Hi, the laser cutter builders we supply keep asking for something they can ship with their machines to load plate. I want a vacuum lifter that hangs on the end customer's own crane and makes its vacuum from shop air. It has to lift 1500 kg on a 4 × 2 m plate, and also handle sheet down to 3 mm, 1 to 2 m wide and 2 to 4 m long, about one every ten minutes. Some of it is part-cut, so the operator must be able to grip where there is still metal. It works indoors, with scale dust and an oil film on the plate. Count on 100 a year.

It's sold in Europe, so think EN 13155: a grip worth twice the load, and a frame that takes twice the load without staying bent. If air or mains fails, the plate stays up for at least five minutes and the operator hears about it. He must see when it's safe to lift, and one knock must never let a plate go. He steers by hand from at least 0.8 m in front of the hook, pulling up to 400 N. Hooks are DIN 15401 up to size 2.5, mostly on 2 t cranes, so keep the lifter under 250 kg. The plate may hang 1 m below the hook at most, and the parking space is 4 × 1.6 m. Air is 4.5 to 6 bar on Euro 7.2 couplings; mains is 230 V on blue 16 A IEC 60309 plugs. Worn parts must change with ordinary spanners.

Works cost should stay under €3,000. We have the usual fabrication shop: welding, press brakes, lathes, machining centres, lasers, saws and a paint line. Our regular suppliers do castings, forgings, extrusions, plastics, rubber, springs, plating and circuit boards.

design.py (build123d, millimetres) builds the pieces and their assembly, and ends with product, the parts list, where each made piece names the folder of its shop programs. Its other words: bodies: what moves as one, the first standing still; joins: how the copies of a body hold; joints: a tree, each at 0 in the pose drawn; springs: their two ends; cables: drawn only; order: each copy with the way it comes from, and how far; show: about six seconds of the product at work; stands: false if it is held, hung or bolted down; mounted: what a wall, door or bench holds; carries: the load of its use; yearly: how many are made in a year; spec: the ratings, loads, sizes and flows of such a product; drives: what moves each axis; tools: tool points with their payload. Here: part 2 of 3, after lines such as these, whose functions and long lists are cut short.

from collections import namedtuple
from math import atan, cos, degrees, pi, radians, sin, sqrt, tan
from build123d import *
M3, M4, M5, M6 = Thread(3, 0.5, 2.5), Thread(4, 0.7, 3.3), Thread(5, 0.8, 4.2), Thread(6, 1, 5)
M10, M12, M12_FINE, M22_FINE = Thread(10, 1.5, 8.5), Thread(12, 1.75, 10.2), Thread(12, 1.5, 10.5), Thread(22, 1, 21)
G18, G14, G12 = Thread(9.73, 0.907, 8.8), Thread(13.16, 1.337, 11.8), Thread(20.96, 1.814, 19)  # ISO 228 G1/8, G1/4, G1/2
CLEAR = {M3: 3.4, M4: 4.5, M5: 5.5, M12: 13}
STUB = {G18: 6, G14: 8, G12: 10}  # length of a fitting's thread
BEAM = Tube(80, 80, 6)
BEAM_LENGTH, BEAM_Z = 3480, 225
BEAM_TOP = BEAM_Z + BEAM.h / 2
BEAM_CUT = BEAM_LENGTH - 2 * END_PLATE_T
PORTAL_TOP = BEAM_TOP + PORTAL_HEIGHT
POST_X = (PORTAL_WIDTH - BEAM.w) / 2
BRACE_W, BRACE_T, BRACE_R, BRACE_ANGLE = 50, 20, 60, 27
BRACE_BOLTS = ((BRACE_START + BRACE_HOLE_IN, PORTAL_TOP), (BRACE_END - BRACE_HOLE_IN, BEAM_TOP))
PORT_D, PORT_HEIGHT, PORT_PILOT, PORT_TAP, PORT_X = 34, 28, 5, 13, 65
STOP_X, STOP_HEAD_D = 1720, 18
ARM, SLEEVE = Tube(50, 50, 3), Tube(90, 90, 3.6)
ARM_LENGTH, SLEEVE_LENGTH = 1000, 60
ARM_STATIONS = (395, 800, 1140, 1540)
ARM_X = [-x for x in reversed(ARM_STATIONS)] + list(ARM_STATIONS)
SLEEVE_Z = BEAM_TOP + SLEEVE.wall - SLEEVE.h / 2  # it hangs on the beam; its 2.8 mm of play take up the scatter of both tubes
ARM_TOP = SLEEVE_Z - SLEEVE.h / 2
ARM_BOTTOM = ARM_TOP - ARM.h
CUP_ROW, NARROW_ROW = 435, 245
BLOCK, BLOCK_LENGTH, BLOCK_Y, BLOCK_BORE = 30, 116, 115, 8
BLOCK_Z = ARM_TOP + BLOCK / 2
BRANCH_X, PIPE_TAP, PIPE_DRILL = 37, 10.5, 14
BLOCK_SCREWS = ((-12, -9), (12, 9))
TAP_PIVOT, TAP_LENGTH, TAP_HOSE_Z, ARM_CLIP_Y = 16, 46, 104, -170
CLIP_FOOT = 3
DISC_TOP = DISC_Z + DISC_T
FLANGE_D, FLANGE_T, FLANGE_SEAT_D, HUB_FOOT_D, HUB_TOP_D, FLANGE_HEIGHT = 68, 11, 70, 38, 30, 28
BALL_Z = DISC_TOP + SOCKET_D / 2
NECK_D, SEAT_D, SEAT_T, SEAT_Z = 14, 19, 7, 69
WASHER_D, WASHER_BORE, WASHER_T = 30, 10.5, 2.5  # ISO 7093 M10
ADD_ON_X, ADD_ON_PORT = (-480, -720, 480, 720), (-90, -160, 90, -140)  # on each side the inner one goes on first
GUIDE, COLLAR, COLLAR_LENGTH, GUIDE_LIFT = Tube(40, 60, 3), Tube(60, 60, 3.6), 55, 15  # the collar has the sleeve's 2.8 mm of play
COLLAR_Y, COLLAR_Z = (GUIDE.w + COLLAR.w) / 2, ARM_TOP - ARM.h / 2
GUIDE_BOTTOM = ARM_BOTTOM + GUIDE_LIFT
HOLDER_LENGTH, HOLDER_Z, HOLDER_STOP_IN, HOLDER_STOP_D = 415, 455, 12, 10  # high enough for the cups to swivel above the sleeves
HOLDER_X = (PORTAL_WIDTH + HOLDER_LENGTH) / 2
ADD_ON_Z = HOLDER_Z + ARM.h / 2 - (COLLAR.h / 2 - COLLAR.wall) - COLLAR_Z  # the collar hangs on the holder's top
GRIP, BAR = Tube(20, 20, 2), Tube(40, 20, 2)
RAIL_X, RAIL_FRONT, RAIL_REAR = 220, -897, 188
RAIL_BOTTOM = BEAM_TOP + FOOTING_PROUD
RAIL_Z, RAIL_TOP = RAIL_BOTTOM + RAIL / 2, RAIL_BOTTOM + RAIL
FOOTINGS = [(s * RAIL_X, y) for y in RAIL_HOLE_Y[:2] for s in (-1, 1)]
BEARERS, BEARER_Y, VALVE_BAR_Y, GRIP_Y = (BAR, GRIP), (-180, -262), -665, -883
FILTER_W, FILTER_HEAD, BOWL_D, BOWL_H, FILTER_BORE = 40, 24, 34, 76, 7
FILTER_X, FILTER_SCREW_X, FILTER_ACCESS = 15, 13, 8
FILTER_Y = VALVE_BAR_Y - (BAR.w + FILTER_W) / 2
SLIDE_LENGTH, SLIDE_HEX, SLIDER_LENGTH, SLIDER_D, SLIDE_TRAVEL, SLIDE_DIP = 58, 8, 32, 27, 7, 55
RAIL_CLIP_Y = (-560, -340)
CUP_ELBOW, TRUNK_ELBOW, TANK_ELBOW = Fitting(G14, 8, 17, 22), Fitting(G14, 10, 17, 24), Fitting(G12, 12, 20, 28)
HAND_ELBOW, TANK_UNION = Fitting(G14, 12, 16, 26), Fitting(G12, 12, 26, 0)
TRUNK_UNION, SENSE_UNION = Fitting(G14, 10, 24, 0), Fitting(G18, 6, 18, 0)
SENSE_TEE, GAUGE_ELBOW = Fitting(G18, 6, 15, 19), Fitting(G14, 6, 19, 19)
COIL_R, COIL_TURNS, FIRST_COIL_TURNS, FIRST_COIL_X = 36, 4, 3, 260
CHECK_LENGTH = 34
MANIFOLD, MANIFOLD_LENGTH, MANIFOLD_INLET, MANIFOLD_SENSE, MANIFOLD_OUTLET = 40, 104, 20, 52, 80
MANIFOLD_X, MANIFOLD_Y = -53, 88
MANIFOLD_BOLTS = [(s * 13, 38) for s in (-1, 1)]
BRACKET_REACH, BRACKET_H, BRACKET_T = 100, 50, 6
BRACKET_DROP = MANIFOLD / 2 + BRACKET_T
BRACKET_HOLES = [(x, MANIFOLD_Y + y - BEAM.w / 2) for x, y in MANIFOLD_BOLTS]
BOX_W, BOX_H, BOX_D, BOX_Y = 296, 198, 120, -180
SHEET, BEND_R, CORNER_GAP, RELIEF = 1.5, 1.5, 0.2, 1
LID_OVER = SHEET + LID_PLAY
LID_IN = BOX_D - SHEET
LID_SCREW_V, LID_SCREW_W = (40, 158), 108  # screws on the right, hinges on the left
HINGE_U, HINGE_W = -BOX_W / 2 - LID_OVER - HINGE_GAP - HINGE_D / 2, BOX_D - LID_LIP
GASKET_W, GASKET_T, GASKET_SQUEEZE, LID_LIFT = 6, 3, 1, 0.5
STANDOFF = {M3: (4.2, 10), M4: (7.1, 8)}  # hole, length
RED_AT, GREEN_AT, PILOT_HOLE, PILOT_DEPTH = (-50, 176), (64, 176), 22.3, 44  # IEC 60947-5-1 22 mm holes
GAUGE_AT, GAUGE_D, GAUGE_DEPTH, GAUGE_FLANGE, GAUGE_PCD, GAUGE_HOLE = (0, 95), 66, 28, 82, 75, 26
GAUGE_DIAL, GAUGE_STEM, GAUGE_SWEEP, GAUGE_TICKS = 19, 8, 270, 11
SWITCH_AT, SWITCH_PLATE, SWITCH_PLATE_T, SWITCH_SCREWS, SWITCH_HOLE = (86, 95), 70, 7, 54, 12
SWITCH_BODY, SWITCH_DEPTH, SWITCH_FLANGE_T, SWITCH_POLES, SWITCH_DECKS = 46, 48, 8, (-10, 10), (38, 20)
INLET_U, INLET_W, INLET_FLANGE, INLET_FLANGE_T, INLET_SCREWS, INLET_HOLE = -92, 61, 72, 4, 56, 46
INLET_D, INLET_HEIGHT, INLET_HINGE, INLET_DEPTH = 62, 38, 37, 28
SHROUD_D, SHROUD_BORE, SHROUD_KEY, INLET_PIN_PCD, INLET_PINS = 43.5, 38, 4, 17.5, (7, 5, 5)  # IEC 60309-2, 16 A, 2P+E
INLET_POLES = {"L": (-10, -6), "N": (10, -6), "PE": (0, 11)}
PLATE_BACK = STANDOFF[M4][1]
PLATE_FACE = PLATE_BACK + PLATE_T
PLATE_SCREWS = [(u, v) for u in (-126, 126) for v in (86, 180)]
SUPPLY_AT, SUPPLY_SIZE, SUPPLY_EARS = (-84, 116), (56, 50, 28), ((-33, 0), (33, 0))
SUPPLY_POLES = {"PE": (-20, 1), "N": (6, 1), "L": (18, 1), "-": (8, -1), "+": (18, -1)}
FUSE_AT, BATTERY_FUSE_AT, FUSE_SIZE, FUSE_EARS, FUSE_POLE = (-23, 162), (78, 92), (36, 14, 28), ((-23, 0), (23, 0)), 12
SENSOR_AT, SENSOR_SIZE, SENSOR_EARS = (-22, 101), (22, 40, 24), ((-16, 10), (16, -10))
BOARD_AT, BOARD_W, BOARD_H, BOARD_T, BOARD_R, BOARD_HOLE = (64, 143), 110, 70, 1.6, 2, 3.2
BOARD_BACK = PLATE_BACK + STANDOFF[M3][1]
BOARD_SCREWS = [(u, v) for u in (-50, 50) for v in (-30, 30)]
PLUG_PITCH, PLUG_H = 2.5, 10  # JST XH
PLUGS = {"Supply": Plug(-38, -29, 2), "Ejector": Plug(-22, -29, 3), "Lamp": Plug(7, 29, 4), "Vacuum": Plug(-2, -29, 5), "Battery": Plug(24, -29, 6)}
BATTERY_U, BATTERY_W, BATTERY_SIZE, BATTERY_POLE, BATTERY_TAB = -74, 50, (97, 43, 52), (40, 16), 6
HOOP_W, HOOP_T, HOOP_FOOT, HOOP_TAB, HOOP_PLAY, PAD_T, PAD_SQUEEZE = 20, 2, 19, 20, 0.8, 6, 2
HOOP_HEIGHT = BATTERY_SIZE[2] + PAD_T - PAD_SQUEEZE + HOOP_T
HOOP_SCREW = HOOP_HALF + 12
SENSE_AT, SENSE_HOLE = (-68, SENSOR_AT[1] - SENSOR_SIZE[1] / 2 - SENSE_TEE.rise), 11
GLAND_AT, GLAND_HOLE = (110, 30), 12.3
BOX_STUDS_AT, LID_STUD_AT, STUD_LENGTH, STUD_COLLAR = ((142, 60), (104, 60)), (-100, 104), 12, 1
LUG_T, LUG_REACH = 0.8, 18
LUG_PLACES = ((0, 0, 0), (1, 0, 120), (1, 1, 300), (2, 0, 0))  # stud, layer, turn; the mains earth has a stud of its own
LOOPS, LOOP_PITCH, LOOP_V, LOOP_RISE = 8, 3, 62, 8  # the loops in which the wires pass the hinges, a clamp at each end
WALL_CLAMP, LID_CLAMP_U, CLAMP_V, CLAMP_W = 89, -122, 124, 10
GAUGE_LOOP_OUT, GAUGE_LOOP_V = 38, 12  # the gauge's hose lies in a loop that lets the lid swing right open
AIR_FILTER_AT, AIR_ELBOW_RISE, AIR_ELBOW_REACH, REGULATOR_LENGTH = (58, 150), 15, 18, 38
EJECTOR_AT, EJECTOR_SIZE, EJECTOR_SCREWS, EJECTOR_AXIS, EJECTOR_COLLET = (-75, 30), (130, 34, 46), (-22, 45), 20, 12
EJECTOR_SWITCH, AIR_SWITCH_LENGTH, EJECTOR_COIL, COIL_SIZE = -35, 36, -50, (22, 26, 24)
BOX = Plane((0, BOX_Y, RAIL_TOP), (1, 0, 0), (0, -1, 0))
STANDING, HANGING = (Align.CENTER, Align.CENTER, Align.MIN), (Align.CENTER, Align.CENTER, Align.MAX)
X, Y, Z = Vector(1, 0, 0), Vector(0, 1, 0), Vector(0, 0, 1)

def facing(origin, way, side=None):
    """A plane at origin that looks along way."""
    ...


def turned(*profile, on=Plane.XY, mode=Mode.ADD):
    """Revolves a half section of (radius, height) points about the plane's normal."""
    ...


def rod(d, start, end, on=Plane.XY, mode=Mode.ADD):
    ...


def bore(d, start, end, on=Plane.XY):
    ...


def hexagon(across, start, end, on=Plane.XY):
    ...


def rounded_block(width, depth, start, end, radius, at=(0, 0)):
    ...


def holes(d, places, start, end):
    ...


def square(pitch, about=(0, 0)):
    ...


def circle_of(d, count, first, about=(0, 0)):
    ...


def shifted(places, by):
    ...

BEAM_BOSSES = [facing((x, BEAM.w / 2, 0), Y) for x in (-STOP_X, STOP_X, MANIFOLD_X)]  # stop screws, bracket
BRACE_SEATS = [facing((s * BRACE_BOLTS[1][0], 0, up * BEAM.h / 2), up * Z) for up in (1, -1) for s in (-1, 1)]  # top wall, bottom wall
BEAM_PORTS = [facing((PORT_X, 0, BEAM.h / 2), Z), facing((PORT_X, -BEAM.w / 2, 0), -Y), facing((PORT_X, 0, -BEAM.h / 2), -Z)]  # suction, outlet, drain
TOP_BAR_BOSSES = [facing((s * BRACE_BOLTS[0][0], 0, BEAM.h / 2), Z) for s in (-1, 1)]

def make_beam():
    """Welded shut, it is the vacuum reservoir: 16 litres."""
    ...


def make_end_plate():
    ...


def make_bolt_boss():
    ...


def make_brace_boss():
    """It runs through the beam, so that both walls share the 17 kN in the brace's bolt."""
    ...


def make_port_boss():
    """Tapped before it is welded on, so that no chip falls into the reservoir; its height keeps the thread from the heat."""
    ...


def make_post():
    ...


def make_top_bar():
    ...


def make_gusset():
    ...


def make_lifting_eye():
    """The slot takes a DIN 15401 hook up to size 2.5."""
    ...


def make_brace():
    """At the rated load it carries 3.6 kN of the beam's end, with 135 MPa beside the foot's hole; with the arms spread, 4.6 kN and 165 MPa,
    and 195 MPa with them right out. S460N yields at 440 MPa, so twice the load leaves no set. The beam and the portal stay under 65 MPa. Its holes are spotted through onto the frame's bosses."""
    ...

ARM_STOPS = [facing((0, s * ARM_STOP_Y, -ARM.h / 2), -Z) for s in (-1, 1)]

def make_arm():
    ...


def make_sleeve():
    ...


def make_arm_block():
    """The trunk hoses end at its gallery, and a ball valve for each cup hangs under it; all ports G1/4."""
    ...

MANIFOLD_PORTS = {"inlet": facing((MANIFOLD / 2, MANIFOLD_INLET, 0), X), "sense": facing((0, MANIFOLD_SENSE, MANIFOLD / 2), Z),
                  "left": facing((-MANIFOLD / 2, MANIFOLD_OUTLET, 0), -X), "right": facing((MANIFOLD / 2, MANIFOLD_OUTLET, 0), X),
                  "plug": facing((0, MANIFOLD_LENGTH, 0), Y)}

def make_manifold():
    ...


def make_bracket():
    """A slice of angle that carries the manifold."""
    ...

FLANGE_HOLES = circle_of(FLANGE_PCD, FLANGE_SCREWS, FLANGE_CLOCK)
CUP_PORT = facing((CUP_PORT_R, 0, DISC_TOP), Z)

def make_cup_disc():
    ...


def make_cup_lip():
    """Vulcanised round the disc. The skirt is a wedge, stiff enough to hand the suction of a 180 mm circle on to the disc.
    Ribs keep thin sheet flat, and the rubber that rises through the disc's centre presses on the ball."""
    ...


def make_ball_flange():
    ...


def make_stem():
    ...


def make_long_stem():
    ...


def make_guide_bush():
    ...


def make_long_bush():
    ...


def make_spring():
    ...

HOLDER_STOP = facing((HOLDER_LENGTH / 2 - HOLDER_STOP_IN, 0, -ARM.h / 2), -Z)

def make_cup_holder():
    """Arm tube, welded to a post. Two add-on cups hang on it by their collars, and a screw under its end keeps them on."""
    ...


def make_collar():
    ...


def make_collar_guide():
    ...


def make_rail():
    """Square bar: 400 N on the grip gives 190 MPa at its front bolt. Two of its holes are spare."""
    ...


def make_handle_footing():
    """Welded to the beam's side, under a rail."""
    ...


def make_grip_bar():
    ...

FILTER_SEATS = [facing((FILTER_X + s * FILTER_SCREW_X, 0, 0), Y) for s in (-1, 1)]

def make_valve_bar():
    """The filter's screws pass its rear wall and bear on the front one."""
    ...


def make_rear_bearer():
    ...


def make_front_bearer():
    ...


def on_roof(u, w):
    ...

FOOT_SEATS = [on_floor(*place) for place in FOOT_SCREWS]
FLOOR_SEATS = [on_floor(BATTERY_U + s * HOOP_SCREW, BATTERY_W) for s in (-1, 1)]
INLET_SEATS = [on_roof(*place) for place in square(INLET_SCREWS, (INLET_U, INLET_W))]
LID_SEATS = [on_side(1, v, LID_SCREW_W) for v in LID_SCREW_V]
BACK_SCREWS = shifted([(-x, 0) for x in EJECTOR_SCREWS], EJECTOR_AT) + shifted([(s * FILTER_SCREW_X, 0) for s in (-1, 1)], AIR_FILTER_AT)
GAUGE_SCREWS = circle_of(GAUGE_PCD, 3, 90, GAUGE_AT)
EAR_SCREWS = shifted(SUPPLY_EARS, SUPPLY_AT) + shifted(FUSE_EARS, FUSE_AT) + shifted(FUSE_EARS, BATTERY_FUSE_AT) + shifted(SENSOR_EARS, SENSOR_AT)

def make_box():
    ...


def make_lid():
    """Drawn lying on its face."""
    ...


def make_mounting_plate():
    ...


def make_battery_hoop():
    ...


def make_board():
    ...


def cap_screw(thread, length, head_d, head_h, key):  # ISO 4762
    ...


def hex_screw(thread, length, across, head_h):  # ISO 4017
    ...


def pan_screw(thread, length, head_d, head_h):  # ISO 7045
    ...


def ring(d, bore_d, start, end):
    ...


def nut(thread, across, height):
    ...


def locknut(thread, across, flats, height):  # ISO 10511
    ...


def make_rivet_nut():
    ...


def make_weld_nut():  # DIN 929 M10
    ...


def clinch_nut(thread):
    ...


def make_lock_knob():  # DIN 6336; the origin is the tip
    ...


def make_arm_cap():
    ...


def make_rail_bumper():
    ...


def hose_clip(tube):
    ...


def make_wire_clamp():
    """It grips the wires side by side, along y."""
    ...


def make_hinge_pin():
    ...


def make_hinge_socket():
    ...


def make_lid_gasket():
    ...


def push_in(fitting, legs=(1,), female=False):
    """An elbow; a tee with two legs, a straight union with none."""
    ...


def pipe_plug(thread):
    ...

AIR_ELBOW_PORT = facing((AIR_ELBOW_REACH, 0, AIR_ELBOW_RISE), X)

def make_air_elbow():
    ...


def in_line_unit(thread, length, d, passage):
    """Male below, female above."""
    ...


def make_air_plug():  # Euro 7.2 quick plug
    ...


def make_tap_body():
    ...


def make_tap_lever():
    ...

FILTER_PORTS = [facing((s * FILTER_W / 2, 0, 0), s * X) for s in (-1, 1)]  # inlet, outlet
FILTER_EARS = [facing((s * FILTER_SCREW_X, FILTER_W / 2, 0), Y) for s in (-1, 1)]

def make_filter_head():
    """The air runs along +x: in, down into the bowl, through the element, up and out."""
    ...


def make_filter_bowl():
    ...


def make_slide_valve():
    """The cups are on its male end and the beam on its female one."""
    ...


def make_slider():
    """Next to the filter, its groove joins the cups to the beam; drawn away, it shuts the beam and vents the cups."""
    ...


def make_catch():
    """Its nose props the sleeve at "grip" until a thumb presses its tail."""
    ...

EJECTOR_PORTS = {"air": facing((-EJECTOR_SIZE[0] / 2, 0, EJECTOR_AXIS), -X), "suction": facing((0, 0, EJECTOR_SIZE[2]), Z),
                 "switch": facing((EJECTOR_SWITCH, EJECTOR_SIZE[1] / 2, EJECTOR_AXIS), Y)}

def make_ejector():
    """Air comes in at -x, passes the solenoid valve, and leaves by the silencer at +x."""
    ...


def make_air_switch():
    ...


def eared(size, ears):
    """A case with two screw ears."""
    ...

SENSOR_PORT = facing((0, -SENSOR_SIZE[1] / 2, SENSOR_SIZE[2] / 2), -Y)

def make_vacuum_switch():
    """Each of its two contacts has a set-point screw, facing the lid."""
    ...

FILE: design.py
def make_gauge():
    with BuildPart() as gauge:
        rod(GAUGE_FLANGE, 0, 1.5)
        rod(GAUGE_D, 1.5, GAUGE_DEPTH)
        fillet(gauge.edges().sort_by(Axis.Z)[-1], 2)
        bore(GAUGE_D - 7, GAUGE_DIAL, GAUGE_DEPTH)
        with BuildSketch(Plane.XY.offset(GAUGE_DIAL)), PolarLocations(25, GAUGE_TICKS, -45, GAUGE_SWEEP, endpoint=True):
            Rectangle(6, 0.8)
        extrude(amount=-0.3, mode=Mode.SUBTRACT)
        bore(2.1, GAUGE_DIAL - 6, GAUGE_DIAL)
        hexagon(14, -GAUGE_STEM, 0)
        rod(G14.d, -GAUGE_STEM - STUB[G14], -GAUGE_STEM)
        holes(CLEAR[M3], circle_of(GAUGE_PCD, 3, 90), 0, 1.5)
    return gauge.part


def make_gauge_hand():
    with BuildPart() as hand:
        with BuildSketch(Plane.XY.offset(GAUGE_DIAL + 2)):
            Polygon((-10, -2), (25, -0.4), (25, 0.4), (-10, 2), rotation=-45, align=None)
            Circle(3.5)
        extrude(amount=0.6)
        rod(2, GAUGE_DIAL - 6, GAUGE_DIAL + 2)
    return hand.part


def make_gauge_window():
    with BuildPart() as window:
        rod(GAUGE_D - 7, GAUGE_DEPTH - 3, GAUGE_DEPTH - 1)
    return window.part


def grommet(hole, tube):
    with BuildPart() as part:
        rod(hole, 0, SHEET)
        for start in (-2, SHEET):
            rod(hole + 4, start, start + 2)
        Hole(tube / 2 + 0.2)
    return part.part


# Bought electrical parts; a panel part's origin is on the panel's face

def make_gland():  # M12 x 1.5
    with BuildPart() as gland:
        rod(M12_FINE.d, -8, 5.5)
        hexagon(15, 0, 3.5)
        turned((0, 5.5), (8.3, 5.5), (8.3, 17), (6, 22), (0, 22))
        Hole(3)
    return gland.part


def pilot(sound_holes=0):
    """A lamp, or a lamp that also sounds."""
    with BuildPart() as lamp:
        rod(29, 0, 13)
        fillet(lamp.edges().sort_by(Axis.Z)[-1], 4)
        rod(M22_FINE.d, -PILOT_DEPTH, 0)
        holes(2.5, circle_of(12, sound_holes, 90), 9, 13)
    return lamp.part


def make_isolator():
    with BuildPart() as body:
        rounded_block(SWITCH_SCREWS + 8, SWITCH_SCREWS + 8, -SHEET - SWITCH_FLANGE_T, -SHEET, 4)
        rounded_block(SWITCH_BODY, SWITCH_BODY, -SHEET - SWITCH_DEPTH, -SHEET - SWITCH_FLANGE_T, 5)
        holes(M3.d, square(SWITCH_SCREWS), -SHEET - SWITCH_FLANGE_T, -SHEET)
        bore(8.1, -20, -SHEET)
    return body.part


def make_isolator_plate():
    with BuildPart() as plate:
        rounded_block(SWITCH_PLATE, SWITCH_PLATE, 0, SWITCH_PLATE_T, 5)
        rod(62, SWITCH_PLATE_T, SWITCH_PLATE_T + 9)
        holes(CLEAR[M3], square(SWITCH_SCREWS), 0, SWITCH_PLATE_T)
        Hole(4.05)
    return plate.part


def make_isolator_knob():
    foot = SWITCH_PLATE_T + 9
    with BuildPart() as knob:
        rod(60, foot, foot + 5)
        with BuildSketch(Plane.XY.offset(foot + 5)):
            SlotOverall(56, 13, rotation=90)
        extrude(amount=15, taper=5)
        rod(8, -18, foot)
        holes(7, circle_of(42, 2, 0), foot, foot + 5)
    return knob.part


INLET_PIN = facing((INLET_HINGE, 0, INLET_HEIGHT), Y)


def make_mains_inlet():  # IEC 60309, 16 A, 2P+E, 6 h
    with BuildPart() as inlet:
        rounded_block(INLET_FLANGE, INLET_FLANGE, 0, INLET_FLANGE_T, 7)
        rod(INLET_D, INLET_FLANGE_T, INLET_HEIGHT)
        rod(INLET_HOLE - 2, -INLET_DEPTH, 0)
        with Locations((INLET_D / 2 - 2, 0, INLET_HEIGHT - 14)):
            Box(INLET_HINGE - INLET_D / 2 + 6, 12, 14, align=(Align.MIN, Align.CENTER, Align.MIN))
        rod(8, -6, 6, INLET_PIN)
        rod(3, -11, 11, INLET_PIN)
        bore(INLET_D - 5, 1, INLET_HEIGHT)
        with BuildSketch(Plane.XY.offset(1)):
            Circle(SHROUD_D / 2)
            with Locations((0, -SHROUD_D / 2)):
                SlotOverall(2 * SHROUD_KEY, 6, rotation=90)
            Circle(SHROUD_BORE / 2, mode=Mode.SUBTRACT)
        extrude(amount=INLET_HEIGHT - 1)
        for d, place in zip(INLET_PINS, circle_of(INLET_PIN_PCD, 3, -90)):
            rod(d, 1, INLET_HEIGHT - 1, facing(place, Z))
        holes(CLEAR[M4], square(INLET_SCREWS), 0, INLET_FLANGE_T)
    return inlet.part


def make_inlet_lid():
    with BuildPart() as lid:
        rod(INLET_D + 2, INLET_HEIGHT, INLET_HEIGHT + 7)
        fillet(lid.edges().sort_by(Axis.Z)[-1], 2.5)
        rounded_block(12, 16, INLET_HEIGHT + 1, INLET_HEIGHT + 4, 3, (-INLET_D / 2 - 1, 0))
        for s in (-1, 1):
            rounded_block(INLET_HINGE - 20, 4.6, INLET_HEIGHT, INLET_HEIGHT + 4, 1, (INLET_HINGE / 2 + 10, s * 8.5))
            rod(9, s * 8.5 - 2.3, s * 8.5 + 2.3, INLET_PIN)
        bore(3.1, -12, 12, INLET_PIN)
    return lid.part


def make_power_supply():
    with BuildPart() as supply:
        eared(SUPPLY_SIZE, SUPPLY_EARS)
        with BuildSketch(Plane.XY.offset(SUPPLY_SIZE[2])), GridLocations(6, 0, 7, 1):
            SlotOverall(30, 2.5, rotation=90)
        extrude(amount=-1, mode=Mode.SUBTRACT)
    return supply.part


def make_fuse_terminal():
    with BuildPart() as terminal:
        eared(FUSE_SIZE, FUSE_EARS)
        rounded_block(14, 9, FUSE_SIZE[2], FUSE_SIZE[2] + 5, 1.5)
    return terminal.part


def make_battery():
    with BuildPart() as battery:
        rounded_block(*BATTERY_SIZE[:2], 0, BATTERY_SIZE[2], 2)
        with Locations([(s * BATTERY_POLE[0], -BATTERY_POLE[1], BATTERY_SIZE[2]) for s in (-1, 1)]):
            Box(4.8, 2, BATTERY_TAB, align=STANDING)
    return battery.part


def make_foam_pad():
    with BuildPart() as pad:
        Box(60, HOOP_W, PAD_T, align=HANGING)
    return pad.part


def board_plug(ways):
    pins = (ways - 1) * PLUG_PITCH
    with BuildPart() as plug:
        Box(pins + 4.9, 5.75, 7, align=STANDING)
        Box(pins + 3.2, 4.1, PLUG_H, align=STANDING)
    return plug.part


def make_earth_stud():  # ISO 13918 PT M4 x 12
    with BuildPart() as stud:
        rod(5.5, 0, STUD_COLLAR)
        rod(M4.d, STUD_COLLAR, STUD_LENGTH)
    return stud.part


def make_ring_lug():
    with BuildPart() as lug:
        rod(8, 0, LUG_T)
        Box(LUG_REACH - 6, 3, LUG_T, align=(Align.MIN, Align.CENTER, Align.MIN))
        rod(3.4, LUG_REACH - 8, LUG_REACH, facing((0, 0, 1.6), X))
        Hole(2.15)
    return lug.part


# Where the copies stand

def stand(plane, height=0):
    return plane.offset(height).location


SIDES = (-1, 1)
ARMS = [Pos(x, 0, 0) for x in ARM_X]
WORKING = [Pos(x, s * CUP_ROW, 0) * Rot(0, 0, -90 * s) for x in ARM_X for s in SIDES]
ADD_ONS = [Pos(x, COLLAR_Y, ADD_ON_Z) * Rot(0, 0, 180) for x in ADD_ON_X]  # behind the holders, clear of the open lid
CUPS = WORKING + [cup * Rot(0, 0, turn) for cup, turn in zip(ADD_ONS, ADD_ON_PORT)]
STEM_TOPS = [cup * Pos(0, 0, ARM_TOP) for cup in WORKING] + [cup * Pos(0, 0, GUIDE_BOTTOM + GUIDE.h) for cup in ADD_ONS]
SPRING_SEATS = [cup * Pos(0, 0, SEAT_Z) for cup in WORKING] + [cup * Pos(0, 0, SEAT_Z + GUIDE_LIFT) for cup in ADD_ONS]
LOCKS = [arm * facing((0, 0, SLEEVE_Z), -Y).location for arm in ARMS] + [cup * facing((0, COLLAR_Y, COLLAR_Z), Y).location for cup in ADD_ONS]
LOCK_SIZES = [(SLEEVE.w, BEAM.w)] * len(ARMS) + [(COLLAR.w, ARM.w)] * len(ADD_ONS)
TAPS = [facing((x + s * BRANCH_X, BLOCK_Y, ARM_TOP), -Z, s * X).location for x in ARM_X for s in SIDES]  # the levers face away from the arm


def block_end(x, outward):
    """The trunk hose comes into a block's inner elbow from the front, and leaves the outer one to the rear."""
    way = outward * (1 if x > 0 else -1)
    return facing((x + way * BLOCK_LENGTH / 2, BLOCK_Y, BLOCK_Z), way * X, outward * Y).location


TRUNK_ENDS = [(k, outward) for k in range(len(ARM_X)) for outward in SIDES if outward < 0 or abs(ARM_X[k]) < ARM_STATIONS[-1]]
ON_BEAM, ON_TOP_BAR = Pos(0, 0, BEAM_Z), Pos(0, 0, PORTAL_TOP - BEAM.h / 2)
SUCTION, OUTLET, DRAIN = (ON_BEAM * stand(port, PORT_HEIGHT) for port in BEAM_PORTS)
TANK_INLET = SUCTION * Pos(0, 0, CHECK_LENGTH) * Rot(0, 0, 180)
ON_MANIFOLD, ON_BRACKET = Pos(MANIFOLD_X, MANIFOLD_Y, BEAM_Z), Pos(MANIFOLD_X, BEAM.w / 2, BEAM_Z - BRACKET_DROP)
ON_FILTER = Pos(FILTER_X, FILTER_Y, RAIL_Z)
MANIFOLD_FEED = ON_MANIFOLD * stand(MANIFOLD_PORTS["inlet"]) * Rot(0, 0, -90)
ON_SLIDE = ON_FILTER * stand(FILTER_PORTS[1])
HAND_ELBOWS = [ON_FILTER * stand(FILTER_PORTS[0]) * Rot(0, 0, SLIDE_DIP), ON_SLIDE * Pos(0, 0, SLIDE_LENGTH) * Rot(0, 0, -SLIDE_DIP)]
IN_BOX = BOX.location
HINGES = [IN_BOX * facing((HINGE_U, v, HINGE_W), Y).location for v in LID_SCREW_V]
ON_EJECTOR = IN_BOX * facing(EJECTOR_AT, -Z, -X).location
ON_AIR_FILTER = IN_BOX * facing((*AIR_FILTER_AT, -FILTER_W / 2), Y, -X).location
ON_AIR_ELBOW = ON_AIR_FILTER * stand(FILTER_PORTS[0]) * Rot(0, 0, -90)
ON_REGULATOR = ON_AIR_FILTER * stand(FILTER_PORTS[1])
AIR_ELBOWS = [ON_REGULATOR * Pos(0, 0, REGULATOR_LENGTH) * Rot(0, 0, -90), ON_EJECTOR * stand(EJECTOR_PORTS["air"])]
ON_BATTERY = IN_BOX * facing((BATTERY_U, SHEET, BATTERY_W), Y).location
ON_INLET = IN_BOX * on_roof(INLET_U, INLET_W).location
ON_BOARD = IN_BOX * Pos(*BOARD_AT, BOARD_BACK)
ON_GAUGE, ON_SWITCH, ON_RED, ON_GREEN = (IN_BOX * Pos(*at, BOX_D) for at in (GAUGE_AT, SWITCH_AT, RED_AT, GREEN_AT))
ON_SUPPLY, ON_FUSE, ON_BATTERY_FUSE, ON_SENSOR = (IN_BOX * Pos(*at, PLATE_FACE) for at in (SUPPLY_AT, FUSE_AT, BATTERY_FUSE_AT, SENSOR_AT))
GAUGE_INLET = ON_GAUGE * facing((0, 0, -GAUGE_STEM), -Z, -X).location
STUDS = [IN_BOX * facing((SHEET - BOX_W / 2, *at), X).location for at in BOX_STUDS_AT] + [IN_BOX * facing((*LID_STUD_AT, LID_IN), -Z, -Y).location]
CLAMPS = [IN_BOX * facing((SHEET - BOX_W / 2, CLAMP_V, WALL_CLAMP), X, -Z).location, IN_BOX * facing((LID_CLAMP_U, CLAMP_V, LID_IN), -Z, X).location]
LUGS = [STUDS[stud] * Pos(0, 0, STUD_COLLAR + layer * LUG_T) * Rot(0, 0, turn) for stud, layer, turn in LUG_PLACES]


# Hoses and wires

def spot(place, *point):
    return (place * Pos(*point)).position


def heading(place, way):
    return spot(place, *way) - place.position


def mouth(place, fitting, leg=1):
    return spot(place, leg * fitting.reach, 0, fitting.rise)


def route(corners, radius):
    """Points and directions along straights that are joined by arcs."""
    corners = [Vector(corner) for corner in corners]
    ways = [(b - a).normalized() for a, b in zip(corners, corners[1:])]
    marks = [(corners[0], ways[0])]
    for corner, before, after in zip(corners[1:], ways, ways[1:]):
        lead = radius * tan(radians(before.get_angle(after)) / 2)
        marks += [(corner - before * lead, before), (corner + after * lead, after)]
    return marks + [(corners[-1], ways[-1])]


def coil(start, end, quarters):
    """A coiled hose along the beam that arrives at the top of a turn, heading to the rear."""
    first = -quarters * pi / 2
    radial = lambda a: Vector(0, sin(a), cos(a)) * COIL_R
    origin, drift = start - radial(first), end - radial(0) - start + radial(first)
    marks = []
    for k in range(quarters + 1):
        a, part = first + k * pi / 2, k / quarters
        along = drift / (quarters * pi / 2) * (0 < k < quarters)
        marks.append((origin + drift * part + radial(a), (radial(a + pi / 2) + along).normalized()))
    return marks


def cable(d, finish, marks, bodies=("frame",)):
    """The marks are shared out among the bodies in turn."""
    return {"d": d, "finish": finish, "through": [[bodies[k * len(bodies) // len(marks)], list(point), list(way)] for k, (point, way) in enumerate(marks)]}


def trunk_hoses():
    hoses = []
    for s, side, arms in ((-1, "left", (3, 2, 1, 0)), (1, "right", (4, 5, 6, 7))):
        start = mouth(ON_MANIFOLD * MANIFOLD_PORTS[side].location, TRUNK_UNION)
        corner = Vector(s * FIRST_COIL_X, start.Y, BLOCK_Z)
        lead = route([start, start + X * s * 15, (start.X + s * 60, start.Y, BLOCK_Z), corner, corner - Z * 2 * COIL_R], COIL_R)[:-1]
        turns = coil(lead[-1][0], mouth(block_end(ARM_X[arms[0]], -1), TRUNK_ELBOW), 4 * FIRST_COIL_TURNS - 1)
        hoses.append(cable(TRUNK_ELBOW.tube, "blue plastic", lead[:-1] + turns, ("frame", f"arm {arms[0] + 1}")))
        for a, b in zip(arms, arms[1:]):
            turns = coil(mouth(block_end(ARM_X[a], 1), TRUNK_ELBOW), mouth(block_end(ARM_X[b], -1), TRUNK_ELBOW), 4 * COIL_TURNS)
            hoses.append(cable(TRUNK_ELBOW.tube, "blue plastic", turns, (f"arm {a + 1}", f"arm {b + 1}")))
    return hoses


def cup_hoses():
    hoses = []
    for k, (cup, tap) in enumerate(zip(WORKING, TAPS)):
        s, x = SIDES[k % 2], ARM_X[k // 2]
        start, end = spot(tap, 0, 0, TAP_LENGTH), mouth(cup * CUP_PORT.location, CUP_ELBOW)
        marks = [(start, -Z), (Vector(start.X, start.Y + s * (start.Z - TAP_HOSE_Z), TAP_HOSE_Z), s * Y)]
        if s < 0:
            marks += [(Vector(x, y, ARM_BOTTOM - CLIP_FOOT - CUP_ELBOW.tube / 2), -Y) for y in (ARM_CLIP_Y / 4, ARM_CLIP_Y - 10)]
        hoses.append(cable(CUP_ELBOW.tube, "clear", marks + [(end, s * Y)], [f"arm {k // 2 + 1}"] * len(marks) + [f"cup {k + 1}"]))
    return hoses


def in_box(*points):
    return [spot(IN_BOX, *point) for point in points]


def handle_hoses():
    """From the manifold under the left rail to the filter, and from the slide valve under the right rail to the beam."""
    under, behind_bar, behind_bearer = RAIL_BOTTOM - CLIP_FOOT - HAND_ELBOW.tube / 2, VALVE_BAR_Y + BAR.w + 5, BEARER_Y[1] + BAR.w / 2
    feed, outlet = mouth(MANIFOLD_FEED, TANK_ELBOW), mouth(OUTLET, TANK_UNION)
    ends = [[(feed.X, behind_bearer, under), (feed.X, -BEAM.w, feed.Z - 40), feed - Z * 40, feed],
            [(outlet.X, behind_bearer, under), outlet - Y * 60, outlet]]
    hoses = []
    for s, elbow, end in zip(SIDES, HAND_ELBOWS, ends):
        start = mouth(elbow, HAND_ELBOW)
        dip = start + heading(elbow, X) * 20
        corners = [start, dip, (dip.X, behind_bar, dip.Z), (s * RAIL_X, behind_bar, under), (s * RAIL_X, behind_bearer, under), *end]
        hoses.append(cable(HAND_ELBOW.tube, "clear", route(corners, 3 * HAND_ELBOW.tube)))
    return hoses


def past_hinges(d, finish, in_frame, on_lid, radius):
    marks = route(in_box(*in_frame, *on_lid), radius)
    return cable(d, finish, marks, ["frame"] * (2 * len(in_frame) - 1) + ["lid"] * (2 * len(on_lid) - 1))


def local(place, *point):
    return BOX.to_local_coords(spot(place, *point))


def box_hoses():
    air_out, air_in = (mouth(place, CUP_ELBOW) for place in AIR_ELBOWS)
    suction_out, tank_in = spot(ON_EJECTOR * stand(EJECTOR_PORTS["suction"]), 0, 0, EJECTOR_COLLET), mouth(TANK_INLET, TANK_ELBOW)
    sense_out, tee = mouth(ON_MANIFOLD * stand(MANIFOLD_PORTS["sense"]), SENSE_UNION), ON_SENSOR * stand(SENSOR_PORT)
    tee_in, through = mouth(tee, SENSE_TEE, -1), spot(IN_BOX, *SENSE_AT, 0)
    sense = [sense_out, (sense_out.X, sense_out.Y, through.Z), through + Y * 60, (through.X, tee_in.Y, through.Z), tee_in]
    tee_out, dial = local(tee, SENSE_TEE.reach, 0, SENSE_TEE.rise), local(GAUGE_INLET, GAUGE_ELBOW.reach, 0, GAUGE_ELBOW.rise)
    out, low, turn = tee_out + X * GAUGE_LOOP_OUT, GAUGE_LOOP_V, LID_CLAMP_U + 24
    return [cable(CUP_ELBOW.tube, "blue plastic", route([air_out, air_out - Z * 14, air_in + Z * 14, air_in], 3 * CUP_ELBOW.tube)),
            cable(TANK_ELBOW.tube, "blue plastic", route([suction_out, (suction_out.X, tank_in.Y, suction_out.Z), tank_in - X * 20, tank_in], 45)),
            cable(SENSE_TEE.tube, "blue plastic", route(sense, 20)),
            past_hinges(SENSE_TEE.tube, "blue plastic", [tee_out, out, (out.X, low, dial.Z), (turn, low, dial.Z)], [(turn, dial.Y, dial.Z), dial], 18)]


def wires():
    """Each runs from terminal to terminal; corners are (u, v, w) in the box. Those to the lid hang in loops beside the hinges."""
    inlet = {name: Vector(INLET_U + u, BOX_H - INLET_DEPTH, INLET_W + w) for name, (u, w) in INLET_POLES.items()}
    supply = {name: local(ON_SUPPLY, u, s * SUPPLY_SIZE[1] / 2, SUPPLY_SIZE[2] / 2) for name, (u, s) in SUPPLY_POLES.items()}
    feed, load = ([local(ON_SWITCH, u, SWITCH_BODY / 2, -SHEET - deck) for u in SWITCH_POLES] for deck in SWITCH_DECKS)
    fuse, cell_fuse = ([local(place, s * FUSE_POLE, 0, FUSE_SIZE[2]) for s in SIDES] for place in (ON_FUSE, ON_BATTERY_FUSE))
    cell = [local(ON_BATTERY, s * BATTERY_POLE[0], -BATTERY_POLE[1], BATTERY_SIZE[2] + BATTERY_TAB) for s in SIDES]
    lug = [(local(place, LUG_REACH, 0, 1.6), heading(IN_BOX.inverse() * place, X) * 12) for place in LUGS]

    def pin(name, number):
        x, y, ways = PLUGS[name]
        return local(ON_BOARD, x + (number - (ways + 1) / 2) * PLUG_PITCH * (-1 if y > 0 else 1), y, BOARD_T + PLUG_H)

    def wire(d, finish, start, out, between, back, end):
        corners = [start, start + out, *map(Vector, between), end + back, end]
        return cable(d, finish + " plastic", route(in_box(*corners), 3.5 * d))

    def lid_wire(k, d, finish, start, out, between, back, end):
        """It hangs in the k-th loop, and runs along the lid in the k-th row."""
        wall, lid = (local(clamp, (k - (LOOPS - 1) / 2) * LOOP_PITCH, 0, LOOP_RISE) for clamp in CLAMPS)
        row, low, last = RED_AT[1] - 18 - k * LOOP_PITCH, LOOP_V - k * LOOP_PITCH, end + back
        in_frame = [start, start + out, *between, (wall.X + 16, row, wall.Z), (wall.X, row, wall.Z), (wall.X, low, wall.Z)]
        on_lid = [(lid.X, low, lid.Z), (lid.X, row, lid.Z), (last.X - 30, row, lid.Z), (last.X, row, last.Z), *([last] if back.Z else []), end]
        return past_hinges(d, finish + " plastic", in_frame, on_lid, 3 * d)

    mains = [lid_wire(4, 2.2, "brown", inlet["L"], -Y * 22, [], Y, feed[0]),
             lid_wire(5, 2.2, "blue", inlet["N"], -Y * 26, [], Y, feed[1]),
             lid_wire(6, 2.2, "brown", fuse[1], Z * 14, [(-30, 166, 66), (-60, 160, 72)], Y, load[0]),
             lid_wire(7, 2.2, "blue", supply["N"], Y * 14, [(-70, 156, 46), (-70, 132, 64)], Y, load[1]),
             wire(2.2, "brown", fuse[0], Z * 12, [(-56, 162, 50), (-50, 164, 26)], Y * 21, supply["L"]),
             wire(2.2, "green", inlet["PE"], -Y * 14, [(-118, 150, 72), (-124, 174, 66)], lug[0][1], lug[0][0]),
             past_hinges(2.2, "green plastic", [lug[1][0], lug[1][0] + lug[1][1], (-143, 20, 80)], [(lug[3][0].X, 20, 112), lug[3][0] + lug[3][1], lug[3][0]], 7),
             wire(2.2, "green", *lug[2], [(-124, 136, 32), (-122, 160, 30)], Y * 18, supply["PE"])]
    battery = [wire(1.6, "red", cell[1], Y * 26, [(10, 92, 54)], Z * 16, cell_fuse[0]),
               wire(1.6, "red", cell_fuse[1], Z * 12, [], Z * 20, pin("Battery", 1)),
               wire(1.6, "black", cell[0], Y * 44, [(60, 104, 60)], Z * 30, pin("Battery", 6))]
    signals = [wire(1.6, colour, supply[pole], -Y * (10 + 2 * s), [supply[pole] + Vector(0, -10 - 2 * s, 20 + 2 * s)], Z * (14 + 2 * s), pin("Supply", number))
               for s, colour, pole, number in ((-1, "red", "+", 1), (1, "black", "-", 2))]
    for k, (number, at) in enumerate(((1, ON_RED), (2, ON_RED), (3, ON_GREEN), (4, ON_GREEN))):
        start, colour = local(ON_SENSOR, 6 - 4 * k, SENSOR_SIZE[1] / 2, SENSOR_SIZE[2] / 2), ("red", "black")[k % 2]
        signals += [wire(1.6, "yellow", start, Y * 10, [(start.X, start.Y + 10, 48 + 2 * k)], Z * (18 + 2 * k), pin("Vacuum", (1, 2, 4, 5)[k])),
                    lid_wire(k, 1.6, colour, pin("Lamp", number), Z * (20 + 2 * k), [(20, 150 - 2 * k, 52), (-70, 150 - 2 * k, 84)], -Z * 14,
                             local(at, 4 - 8 * (k % 2), 0, -PILOT_DEPTH))]
    coil_top = local(ON_EJECTOR, EJECTOR_COIL, 0, EJECTOR_SIZE[2] + COIL_SIZE[2])
    coil_side = local(ON_EJECTOR, EJECTOR_COIL, COIL_SIZE[1] / 2, EJECTOR_SIZE[2] + COIL_SIZE[2] / 2)
    switch_top = local(ON_EJECTOR * stand(EJECTOR_PORTS["switch"]), 0, 0, AIR_SWITCH_LENGTH)
    way_out = [pin("Ejector", 2) + Vector(0, -16, 18), *map(Vector, ((pin("Ejector", 2).X, 60, 48), (*GLAND_AT, 40), (*GLAND_AT, coil_top.Z - 20))), coil_top - Z * 20, coil_top]
    ejector = [cable(5, "black plastic", route(in_box(*way_out), 15))]  # the sheath of the three cores that follow
    for number, colour in enumerate(("black", "red", "yellow"), 1):
        core = [corner + X * (number - 2) * 1.5 for corner in way_out]
        ejector.append(cable(1.6, colour + " plastic", route(in_box(pin("Ejector", number), core[0] + Y * 16, *core[1:]), 15)))
    ejector += [wire(1.6, colour, coil_side + X * 2 * s, Y * 56, [], Y * 16, switch_top + X * 2 * s) for s, colour in zip(SIDES, ("red", "yellow"))]
    return mains + battery + signals + ejector


if __name__ == "__main__":
    end_plate, bolt_boss, port_boss, post, gusset, brace = make_end_plate(), make_bolt_boss(), make_port_boss(), make_post(), make_gusset(), make_brace()
    arm, sleeve, block, weld_nut, knob = make_arm(), make_sleeve(), make_arm_block(), make_weld_nut(), make_lock_knob()
    disc, lip, flange, spring, stem_nut = make_cup_disc(), make_cup_lip(), make_ball_flange(), make_spring(), locknut(M10, 16, 8.4, 11.4)
    short_stem, long_stem, guide_bush, long_bush = make_stem(), make_long_stem(), make_guide_bush(), make_long_bush()
    collar, guide, rail, footing, brace_boss = make_collar(), make_collar_guide(), make_rail(), make_handle_footing(), make_brace_boss()
    holder, flange_screw = make_cup_holder(), hex_screw(M5, 16, 8, 3.5)
    arm_cap, bumper, washer, rivet_nut = make_arm_cap(), make_rail_bumper(), ring(WASHER_D, WASHER_BORE, 0, WASHER_T), make_rivet_nut()
    clip, rail_clip, hinge_pin, hinge_socket = hose_clip(CUP_ELBOW.tube), hose_clip(HAND_ELBOW.tube), make_hinge_pin(), make_hinge_socket()
    tap_body, tap_lever, small_plug, filter_head, filter_bowl = make_tap_body(), make_tap_lever(), pipe_plug(G14), make_filter_head(), make_filter_bowl()
    hand_elbow, tank_elbow, arm_stop = push_in(HAND_ELBOW), push_in(TANK_ELBOW), cap_screw(M6, 8, 10, 6, 5)
    cup_elbow, trunk_elbow, trunk_union = push_in(CUP_ELBOW), push_in(TRUNK_ELBOW), push_in(TRUNK_UNION, ())
    brace_bolt, stop_screw, bracket_screw = (cap_screw(M12, length, STOP_HEAD_D, 12, 10) for length in (35, 16, 20))
    block_screw, foot_screw, manifold_bolt = (cap_screw(M5, length, 8.5, 5, 4) for length in (40, 8, 55))
    handle_bolt, filter_screw, panel_screw = cap_screw(M6, 30, 10, 6, 5), cap_screw(M4, 12, 7, 4, 3), pan_screw(M4, 8, 8, 3.1)
    small_screw, switch_screw, fuse_terminal = pan_screw(M3, 8, 5.6, 2.4), pan_screw(M3, 16, 5.6, 2.4), make_fuse_terminal()
    foot_nut, wall_nut, small_nut, pilot_nut = clinch_nut(M5), clinch_nut(M4), clinch_nut(M3), ring(29, M22_FINE.d, 0, 6)
    manifold_washer, manifold_nut, earth_nut = ring(10, 5.3, 0, 1), locknut(M5, 8, 4.7, 6.2), locknut(M4, 7, 3.2, 5)
    plate_standoff, board_standoff = (ring(STANDOFF[m][0], m.d, 0, STANDOFF[m][1]) for m in (M4, M3))
    earth_stud, ring_lug, wire_clamp = make_earth_stud(), make_ring_lug(), make_wire_clamp()
    plugs = {name: ON_BOARD * Pos(x, y, BOARD_T) * board_plug(ways) for name, (x, y, ways) in PLUGS.items()}
    both_ends = [Rot(0, 0, 180), Rot(0, 0, 0)]

    assembly = Compound(children=[
        ON_BEAM * make_beam(),  # Beam-1
        *[stand(facing((s * BEAM_CUT / 2, 0, BEAM_Z), s * X)) * end_plate for s in SIDES],  # End plate
        *[ON_BEAM * stand(seat) * bolt_boss for seat in BEAM_BOSSES],  # Bolt boss
        *[ON_TOP_BAR * stand(seat) * bolt_boss for seat in TOP_BAR_BOSSES],  # Bolt boss
        *[ON_BEAM * stand(seat) * brace_boss for seat in BRACE_SEATS[:2]],  # Brace boss
        *[Pos(*place, RAIL_BOTTOM) * footing for place in FOOTINGS],  # Handle footing
        *[ON_BEAM * stand(seat) * port_boss for seat in BEAM_PORTS],  # Port boss
        *[end * Pos(POST_X, 0, BEAM_TOP) * post for end in both_ends],  # Post
        ON_TOP_BAR * make_top_bar(),  # Top bar-1
        *[end * stand(facing((POST_X - BEAM.w / 2, 0, PORTAL_TOP - BEAM.h), -Y, -X)) * gusset for end in both_ends],  # Gusset
        stand(facing((0, 0, PORTAL_TOP), -Y)) * make_lifting_eye(),  # Lifting eye-1
        *[end * Pos(HOLDER_X, 0, HOLDER_Z) * holder for end in both_ends],  # Cup holder
        *[end * Pos(0, 0, BEAM_TOP + BRACE_T / 2) * brace for end in both_ends],  # Brace
        *[Pos(s * x, 0, z + BRACE_T) * brace_bolt for s in SIDES for x, z in BRACE_BOLTS],  # Brace bolt
        *[ON_BEAM * stand(seat) * stop_screw for seat in BEAM_BOSSES[:2]],  # Stop screw

        *[place * Pos(0, 0, ARM_TOP - ARM.h / 2) * arm for place in ARMS],  # Arm
        *[place * Pos(0, 0, SLEEVE_Z) * sleeve for place in ARMS],  # Sleeve
        *[place * Pos(0, 0, outer / 2) * weld_nut for place, (outer, _) in zip(LOCKS, LOCK_SIZES)],  # Weld nut
        *[place * Pos(0, 0, inner / 2) * knob for place, (_, inner) in zip(LOCKS, LOCK_SIZES)],  # Lock knob
        *[stand(facing((x, s * ARM_LENGTH / 2, ARM_TOP - ARM.h / 2), s * Y)) * arm_cap for x in ARM_X for s in SIDES],  # Arm cap
        *[place * Pos(0, 0, ARM_TOP - ARM.h / 2) * stand(seat) * arm_stop for place in ARMS for seat in ARM_STOPS],  # Arm stop
        *[end * Pos(HOLDER_X, 0, HOLDER_Z) * stand(HOLDER_STOP) * arm_stop for end in both_ends],  # Arm stop
        *[place * Pos(x, BLOCK_Y + y, ARM_TOP) * rivet_nut for place in ARMS for x, y in BLOCK_SCREWS],  # Rivet nut
        *[place * Pos(0, BLOCK_Y, BLOCK_Z) * block for place in ARMS],  # Arm block
        *[place * Pos(x, BLOCK_Y + y, ARM_TOP + BLOCK) * block_screw for place in ARMS for x, y in BLOCK_SCREWS],  # Block screw
        *[block_end(ARM_X[k], outward) * trunk_elbow for k, outward in TRUNK_ENDS],  # Trunk elbow
        *[block_end(s * ARM_STATIONS[-1], 1) * small_plug for s in SIDES],  # Pipe plug
        *[place * tap_body for place in TAPS],  # Cup valve
        *[place * tap_lever for place in TAPS],  # Cup valve lever
        *[stand(facing((x, ARM_CLIP_Y, ARM_BOTTOM), -Z)) * clip for x in ARM_X],  # Hose clip

        *[cup * disc for cup in CUPS],  # Cup disc
        *[cup * lip for cup in CUPS],  # Cup lip
        *[cup * Pos(0, 0, DISC_TOP) * flange for cup in CUPS],  # Ball flange
        *[cup * Pos(*place, DISC_TOP + FLANGE_T) * flange_screw for cup in CUPS for place in FLANGE_HOLES],  # Flange screw
        *[cup * stand(CUP_PORT) * cup_elbow for cup in CUPS],  # Elbow
        *[cup * Pos(0, 0, BALL_Z) * short_stem for cup in WORKING],  # Stem

        *[cup * Pos(0, 0, ARM_BOTTOM) * guide_bush for cup in WORKING],  # Guide bush
        *[seat * spring for seat in SPRING_SEATS],  # Spring
        *[top * washer for top in STEM_TOPS],  # Stem washer
        *[top * Pos(0, 0, WASHER_T) * stem_nut for top in STEM_TOPS],  # Stem nut
        *[cup * Pos(0, 0, BALL_Z) * long_stem for cup in ADD_ONS],  # Long stem
        *[cup * Pos(0, 0, GUIDE_BOTTOM) * long_bush for cup in ADD_ONS],  # Long bush
        *[cup * Pos(0, 0, GUIDE_BOTTOM + GUIDE.h / 2) * guide for cup in ADD_ONS],  # Collar guide
        *[cup * Pos(0, COLLAR_Y, COLLAR_Z) * collar for cup in ADD_ONS],  # Collar

        *[Pos(s * RAIL_X, 0, RAIL_Z) * rail for s in SIDES],  # Rail
        Pos(0, BEARER_Y[0], RAIL_Z) * make_rear_bearer(),  # Rear bearer-1
        Pos(0, BEARER_Y[1], RAIL_Z) * make_front_bearer(),  # Front bearer-1
        Pos(0, VALVE_BAR_Y, RAIL_Z) * make_valve_bar(),  # Valve bar-1
        Pos(0, GRIP_Y, RAIL_Z) * make_grip_bar(),  # Grip bar-1
        *[stand(facing((s * RAIL_X, RAIL_FRONT, RAIL_Z), -Y)) * bumper for s in SIDES],  # Rail bumper
        *[Pos(*place, RAIL_TOP) * handle_bolt for place in FOOTINGS],  # Handle bolt
        *[stand(facing((s * RAIL_X, y, RAIL_BOTTOM), -Z)) * rail_clip for s in SIDES for y in RAIL_CLIP_Y],  # Rail clip
        ON_FILTER * filter_head,  # Vacuum filter-1
        ON_FILTER * filter_bowl,  # Vacuum filter bowl-1
        *[Pos(0, VALVE_BAR_Y, RAIL_Z) * stand(seat, BAR.wall - BAR.w / 2) * filter_screw for seat in FILTER_SEATS],  # Filter screw
        ON_SLIDE * make_slide_valve(),  # Slide valve-1
        ON_SLIDE * make_slider(),  # Slide valve sleeve-1
        ON_SLIDE * make_catch(),  # Slide valve catch-1
        *[place * hand_elbow for place in HAND_ELBOWS],  # Hand elbow

        SUCTION * in_line_unit(G12, CHECK_LENGTH, 27, 11),  # Check valve-1
        *[place * tank_elbow for place in (TANK_INLET, MANIFOLD_FEED)],  # Tank elbow
        OUTLET * push_in(TANK_UNION, ()),  # Tank union-1
        DRAIN * pipe_plug(G12),  # Drain plug-1
        ON_MANIFOLD * make_manifold(),  # Manifold-1
        *[ON_MANIFOLD * stand(MANIFOLD_PORTS[side]) * trunk_union for side in ("left", "right")],  # Trunk union
        ON_MANIFOLD * stand(MANIFOLD_PORTS["sense"]) * push_in(SENSE_UNION, ()),  # Sense union-1
        ON_MANIFOLD * stand(MANIFOLD_PORTS["plug"]) * small_plug,  # Pipe plug-3
        ON_BRACKET * make_bracket(),  # Bracket-1
        ON_BEAM * stand(BEAM_BOSSES[2], BRACKET_T) * bracket_screw,  # Bracket screw-1
        *[ON_MANIFOLD * Pos(*place, MANIFOLD / 2) * manifold_bolt for place in MANIFOLD_BOLTS],  # Manifold bolt
        *[ON_BRACKET * stand(facing(place, -Z)) * manifold_washer for place in BRACKET_HOLES],  # Manifold washer
        *[ON_BRACKET * stand(facing(place, -Z), 1) * manifold_nut for place in BRACKET_HOLES],  # Manifold nut

        IN_BOX * make_box(),  # Box-1
        IN_BOX * Pos(0, 0, BOX_D) * Rot(0, 180, 0) * make_lid(),  # Lid-1
        *[place * hinge_pin for place in HINGES],  # Hinge pin
        *[place * hinge_socket for place in HINGES],  # Hinge socket
        IN_BOX * Pos(0, (BOX_H + LID_LIFT) / 2, LID_IN) * make_lid_gasket(),  # Lid gasket-1
        *[IN_BOX * stand(seat, -SHEET) * Rot(180, 0, 0) * foot_nut for seat in FOOT_SEATS],  # Foot nut
        *[IN_BOX * stand(seat, BAR.wall) * foot_screw for seat in FOOT_SEATS],  # Foot screw
        *[IN_BOX * stand(seat, -SHEET) * Rot(180, 0, 0) * wall_nut for seat in INLET_SEATS + LID_SEATS],  # Wall nut
        *[IN_BOX * stand(seat, INLET_FLANGE_T) * panel_screw for seat in INLET_SEATS],  # Inlet screw
        *[IN_BOX * stand(seat, LID_OVER) * panel_screw for seat in LID_SEATS],  # Lid screw
        *[IN_BOX * stand(seat) * panel_screw for seat in FLOOR_SEATS],  # Floor screw
        *[IN_BOX * Pos(*place, 0) * plate_standoff for place in PLATE_SCREWS],  # Plate standoff
        IN_BOX * Pos(0, 0, PLATE_BACK) * make_mounting_plate(),  # Mounting plate-1
        *[IN_BOX * Pos(*place, PLATE_FACE) * panel_screw for place in PLATE_SCREWS],  # Plate screw
        *[IN_BOX * Pos(*place, PLATE_BACK) * board_standoff for place in shifted(BOARD_SCREWS, BOARD_AT)],  # Board standoff
        ON_BOARD * make_board(),  # Board-1
        *[ON_BOARD * Pos(*place, BOARD_T) * small_screw for place in BOARD_SCREWS],  # Board screw
        plugs["Supply"],  # Supply plug-1
        plugs["Ejector"],  # Ejector plug-1
        plugs["Lamp"],  # Lamp plug-1
        plugs["Vacuum"],  # Vacuum plug-1
        plugs["Battery"],  # Battery plug-1
        ON_SUPPLY * make_power_supply(),  # Power supply-1
        ON_FUSE * fuse_terminal,  # Mains fuse-1
        ON_BATTERY_FUSE * fuse_terminal,  # Battery fuse-1
        ON_SENSOR * make_vacuum_switch(),  # Vacuum switch-1
        ON_SENSOR * stand(SENSOR_PORT) * push_in(SENSE_TEE, SIDES),  # Sense tee-1
        *[IN_BOX * Pos(*place, PLATE_FACE + 2) * small_screw for place in EAR_SCREWS],  # Ear screw
        *[IN_BOX * stand(facing((*place, PLATE_BACK), -Z)) * small_nut for place in EAR_SCREWS],  # Ear nut
        ON_BATTERY * make_battery(),  # Battery-1
        ON_BATTERY * make_battery_hoop(),  # Battery hoop-1
        *[ON_BATTERY * Pos(s * HOOP_SCREW, 0, HOOP_T) * wall_nut for s in SIDES],  # Hoop nut
        ON_BATTERY * Pos(0, 0, HOOP_HEIGHT - HOOP_T) * make_foam_pad(),  # Foam pad-1
        ON_AIR_ELBOW * stand(AIR_ELBOW_PORT) * make_air_plug(),  # Air plug-1
        ON_AIR_ELBOW * make_air_elbow(),  # Air elbow-1
        ON_AIR_FILTER * filter_head,  # Air filter-1
        ON_AIR_FILTER * filter_bowl,  # Air filter bowl-1
        *[place * cup_elbow for place in AIR_ELBOWS],  # Elbow
        *[IN_BOX * Pos(*place, SHEET) * panel_screw for place in BACK_SCREWS],  # Back screw
        ON_EJECTOR * make_ejector(),  # Ejector-1
        ON_REGULATOR * in_line_unit(G14, REGULATOR_LENGTH, 19, 5),  # Regulator-1
        ON_EJECTOR * stand(EJECTOR_PORTS["switch"]) * make_air_switch(),  # Pressure switch-1
        IN_BOX * Pos(*SENSE_AT, 0) * grommet(SENSE_HOLE, SENSE_TEE.tube),  # Sense grommet-1
        IN_BOX * stand(facing(GLAND_AT, -Z)) * make_gland(),  # Cable gland-1
        IN_BOX * Pos(*GLAND_AT, SHEET) * nut(M12_FINE, 17, 5),  # Gland nut-1
        ON_INLET * make_mains_inlet(),  # Mains inlet-1
        ON_INLET * make_inlet_lid(),  # Inlet lid-1
        *[place * wire_clamp for place in CLAMPS],  # Wire clamp
        *[place * earth_stud for place in STUDS],  # Earth stud
        *[place * ring_lug for place in LUGS],  # Ring lug
        *[LUGS[k] * Pos(0, 0, LUG_T) * earth_nut for k in (0, 2, 3)],  # Earth nut
        ON_GAUGE * make_gauge(),  # Gauge-1
        ON_GAUGE * make_gauge_hand(),  # Gauge hand-1
        ON_GAUGE * make_gauge_window(),  # Gauge window-1
        *[IN_BOX * Pos(*place, BOX_D + 1.5) * small_screw for place in GAUGE_SCREWS],  # Gauge screw
        *[IN_BOX * stand(facing((*place, LID_IN), -Z)) * small_nut for place in GAUGE_SCREWS],  # Gauge nut
        GAUGE_INLET * push_in(GAUGE_ELBOW, female=True),  # Gauge elbow-1
        ON_SWITCH * make_isolator(),  # Isolator-1
        ON_SWITCH * make_isolator_plate(),  # Isolator plate-1
        ON_SWITCH * make_isolator_knob(),  # Isolator knob-1
        *[ON_SWITCH * Pos(*place, SWITCH_PLATE_T) * switch_screw for place in square(SWITCH_SCREWS)],  # Isolator screw
        ON_GREEN * pilot(),  # Green lamp-1
        ON_RED * pilot(sound_holes=6),  # Alarm-1
        *[place * Pos(0, 0, -SHEET - 6) * pilot_nut for place in (ON_RED, ON_GREEN)],  # Bezel nut
    ])


# The product

def copies(piece, *numbers):
    return [f"{piece}-{n}" for n in numbers]


def share(piece, k, each):
    """The copies of a piece that belong to the k-th arm or cup."""
    return copies(piece, *range((k - 1) * each + 1, k * each + 1))


def first(piece, count):
    return share(piece, 1, count)


def made(name, material, finish, **more):
    return {name: {"folder": name.lower().replace(" ", "_"), "material": material, "finish": finish, **more}}


def bought(name, what, finish, material=None, grams=None, *threads):
    facts = {"bought": what, "finish": finish, "material": material, "grams": grams, "threads": list(threads)}
    return {name: {key: value for key, value in facts.items() if value}}


def thread(size, start, end, male=False, on=Plane.XY):
    return {"male": male, "d": size.d, "pitch": size.pitch, "from": list(on.offset(start).origin), "to": list(on.offset(end).origin)}


def stub(size):
    return thread(size, 0, -STUB[size], True)


def port(size, on):
    return thread(size, 0, -STUB[size] - 1, on=on)


def filter_threads():
    return [port(G14, seat) for seat in FILTER_PORTS] + [thread(M4, 0, -12, on=ear) for ear in FILTER_EARS]


def put(names, way=None, travel=30):
    return {"put": [names] if isinstance(names, str) else names, **({"from": list(way), "travel": travel} if way else {})}


def aside(name, steps, way, travel):
    """A group that is built on the bench and then brought in."""
    return [{"group": name, "steps": steps}, put("@" + name, way, travel)]


def joint(name, kind, on, at, axis, limits, **more):
    return {"name": name, "type": kind, "on": on, "moves": name, "at": list(at), "axis": list(axis), **({"range": limits} if limits else {}), **more}


ARM_NUMBERS, CUP_NUMBERS = range(1, len(ARMS) + 1), range(1, len(WORKING) + 1)
ADD_ON_NUMBERS = range(1, len(ADD_ONS) + 1)
RED, BRIGHT, BLACK = "#c4283a paint", "zinc steel", "black plastic"
S235, S355 = "mild steel S235", "structural steel S355"
BALL_VALVE, SLIDE_VALVE = "mini ball valve G1/4 with 8 mm push-in outlet", "hand slide valve 3/2 G1/4 for vacuum, with safety catch"
AIR_BOWL, VACUUM_BOWL = "air filter G1/4 with water trap, 40 micron", "vacuum filter G1/4 with clear bowl"
GAUGE, KNOB_SET = "vacuum gauge 63 mm, 0 to -100 kPa, G1/4 back", "isolator handle, padlockable, 70 mm plate"
MAINS_INLET, HINGE = "IEC 60309 panel inlet 230 V 16 A 2P+E with spring lid", "weld-on lift-off hinge 8 x 40"
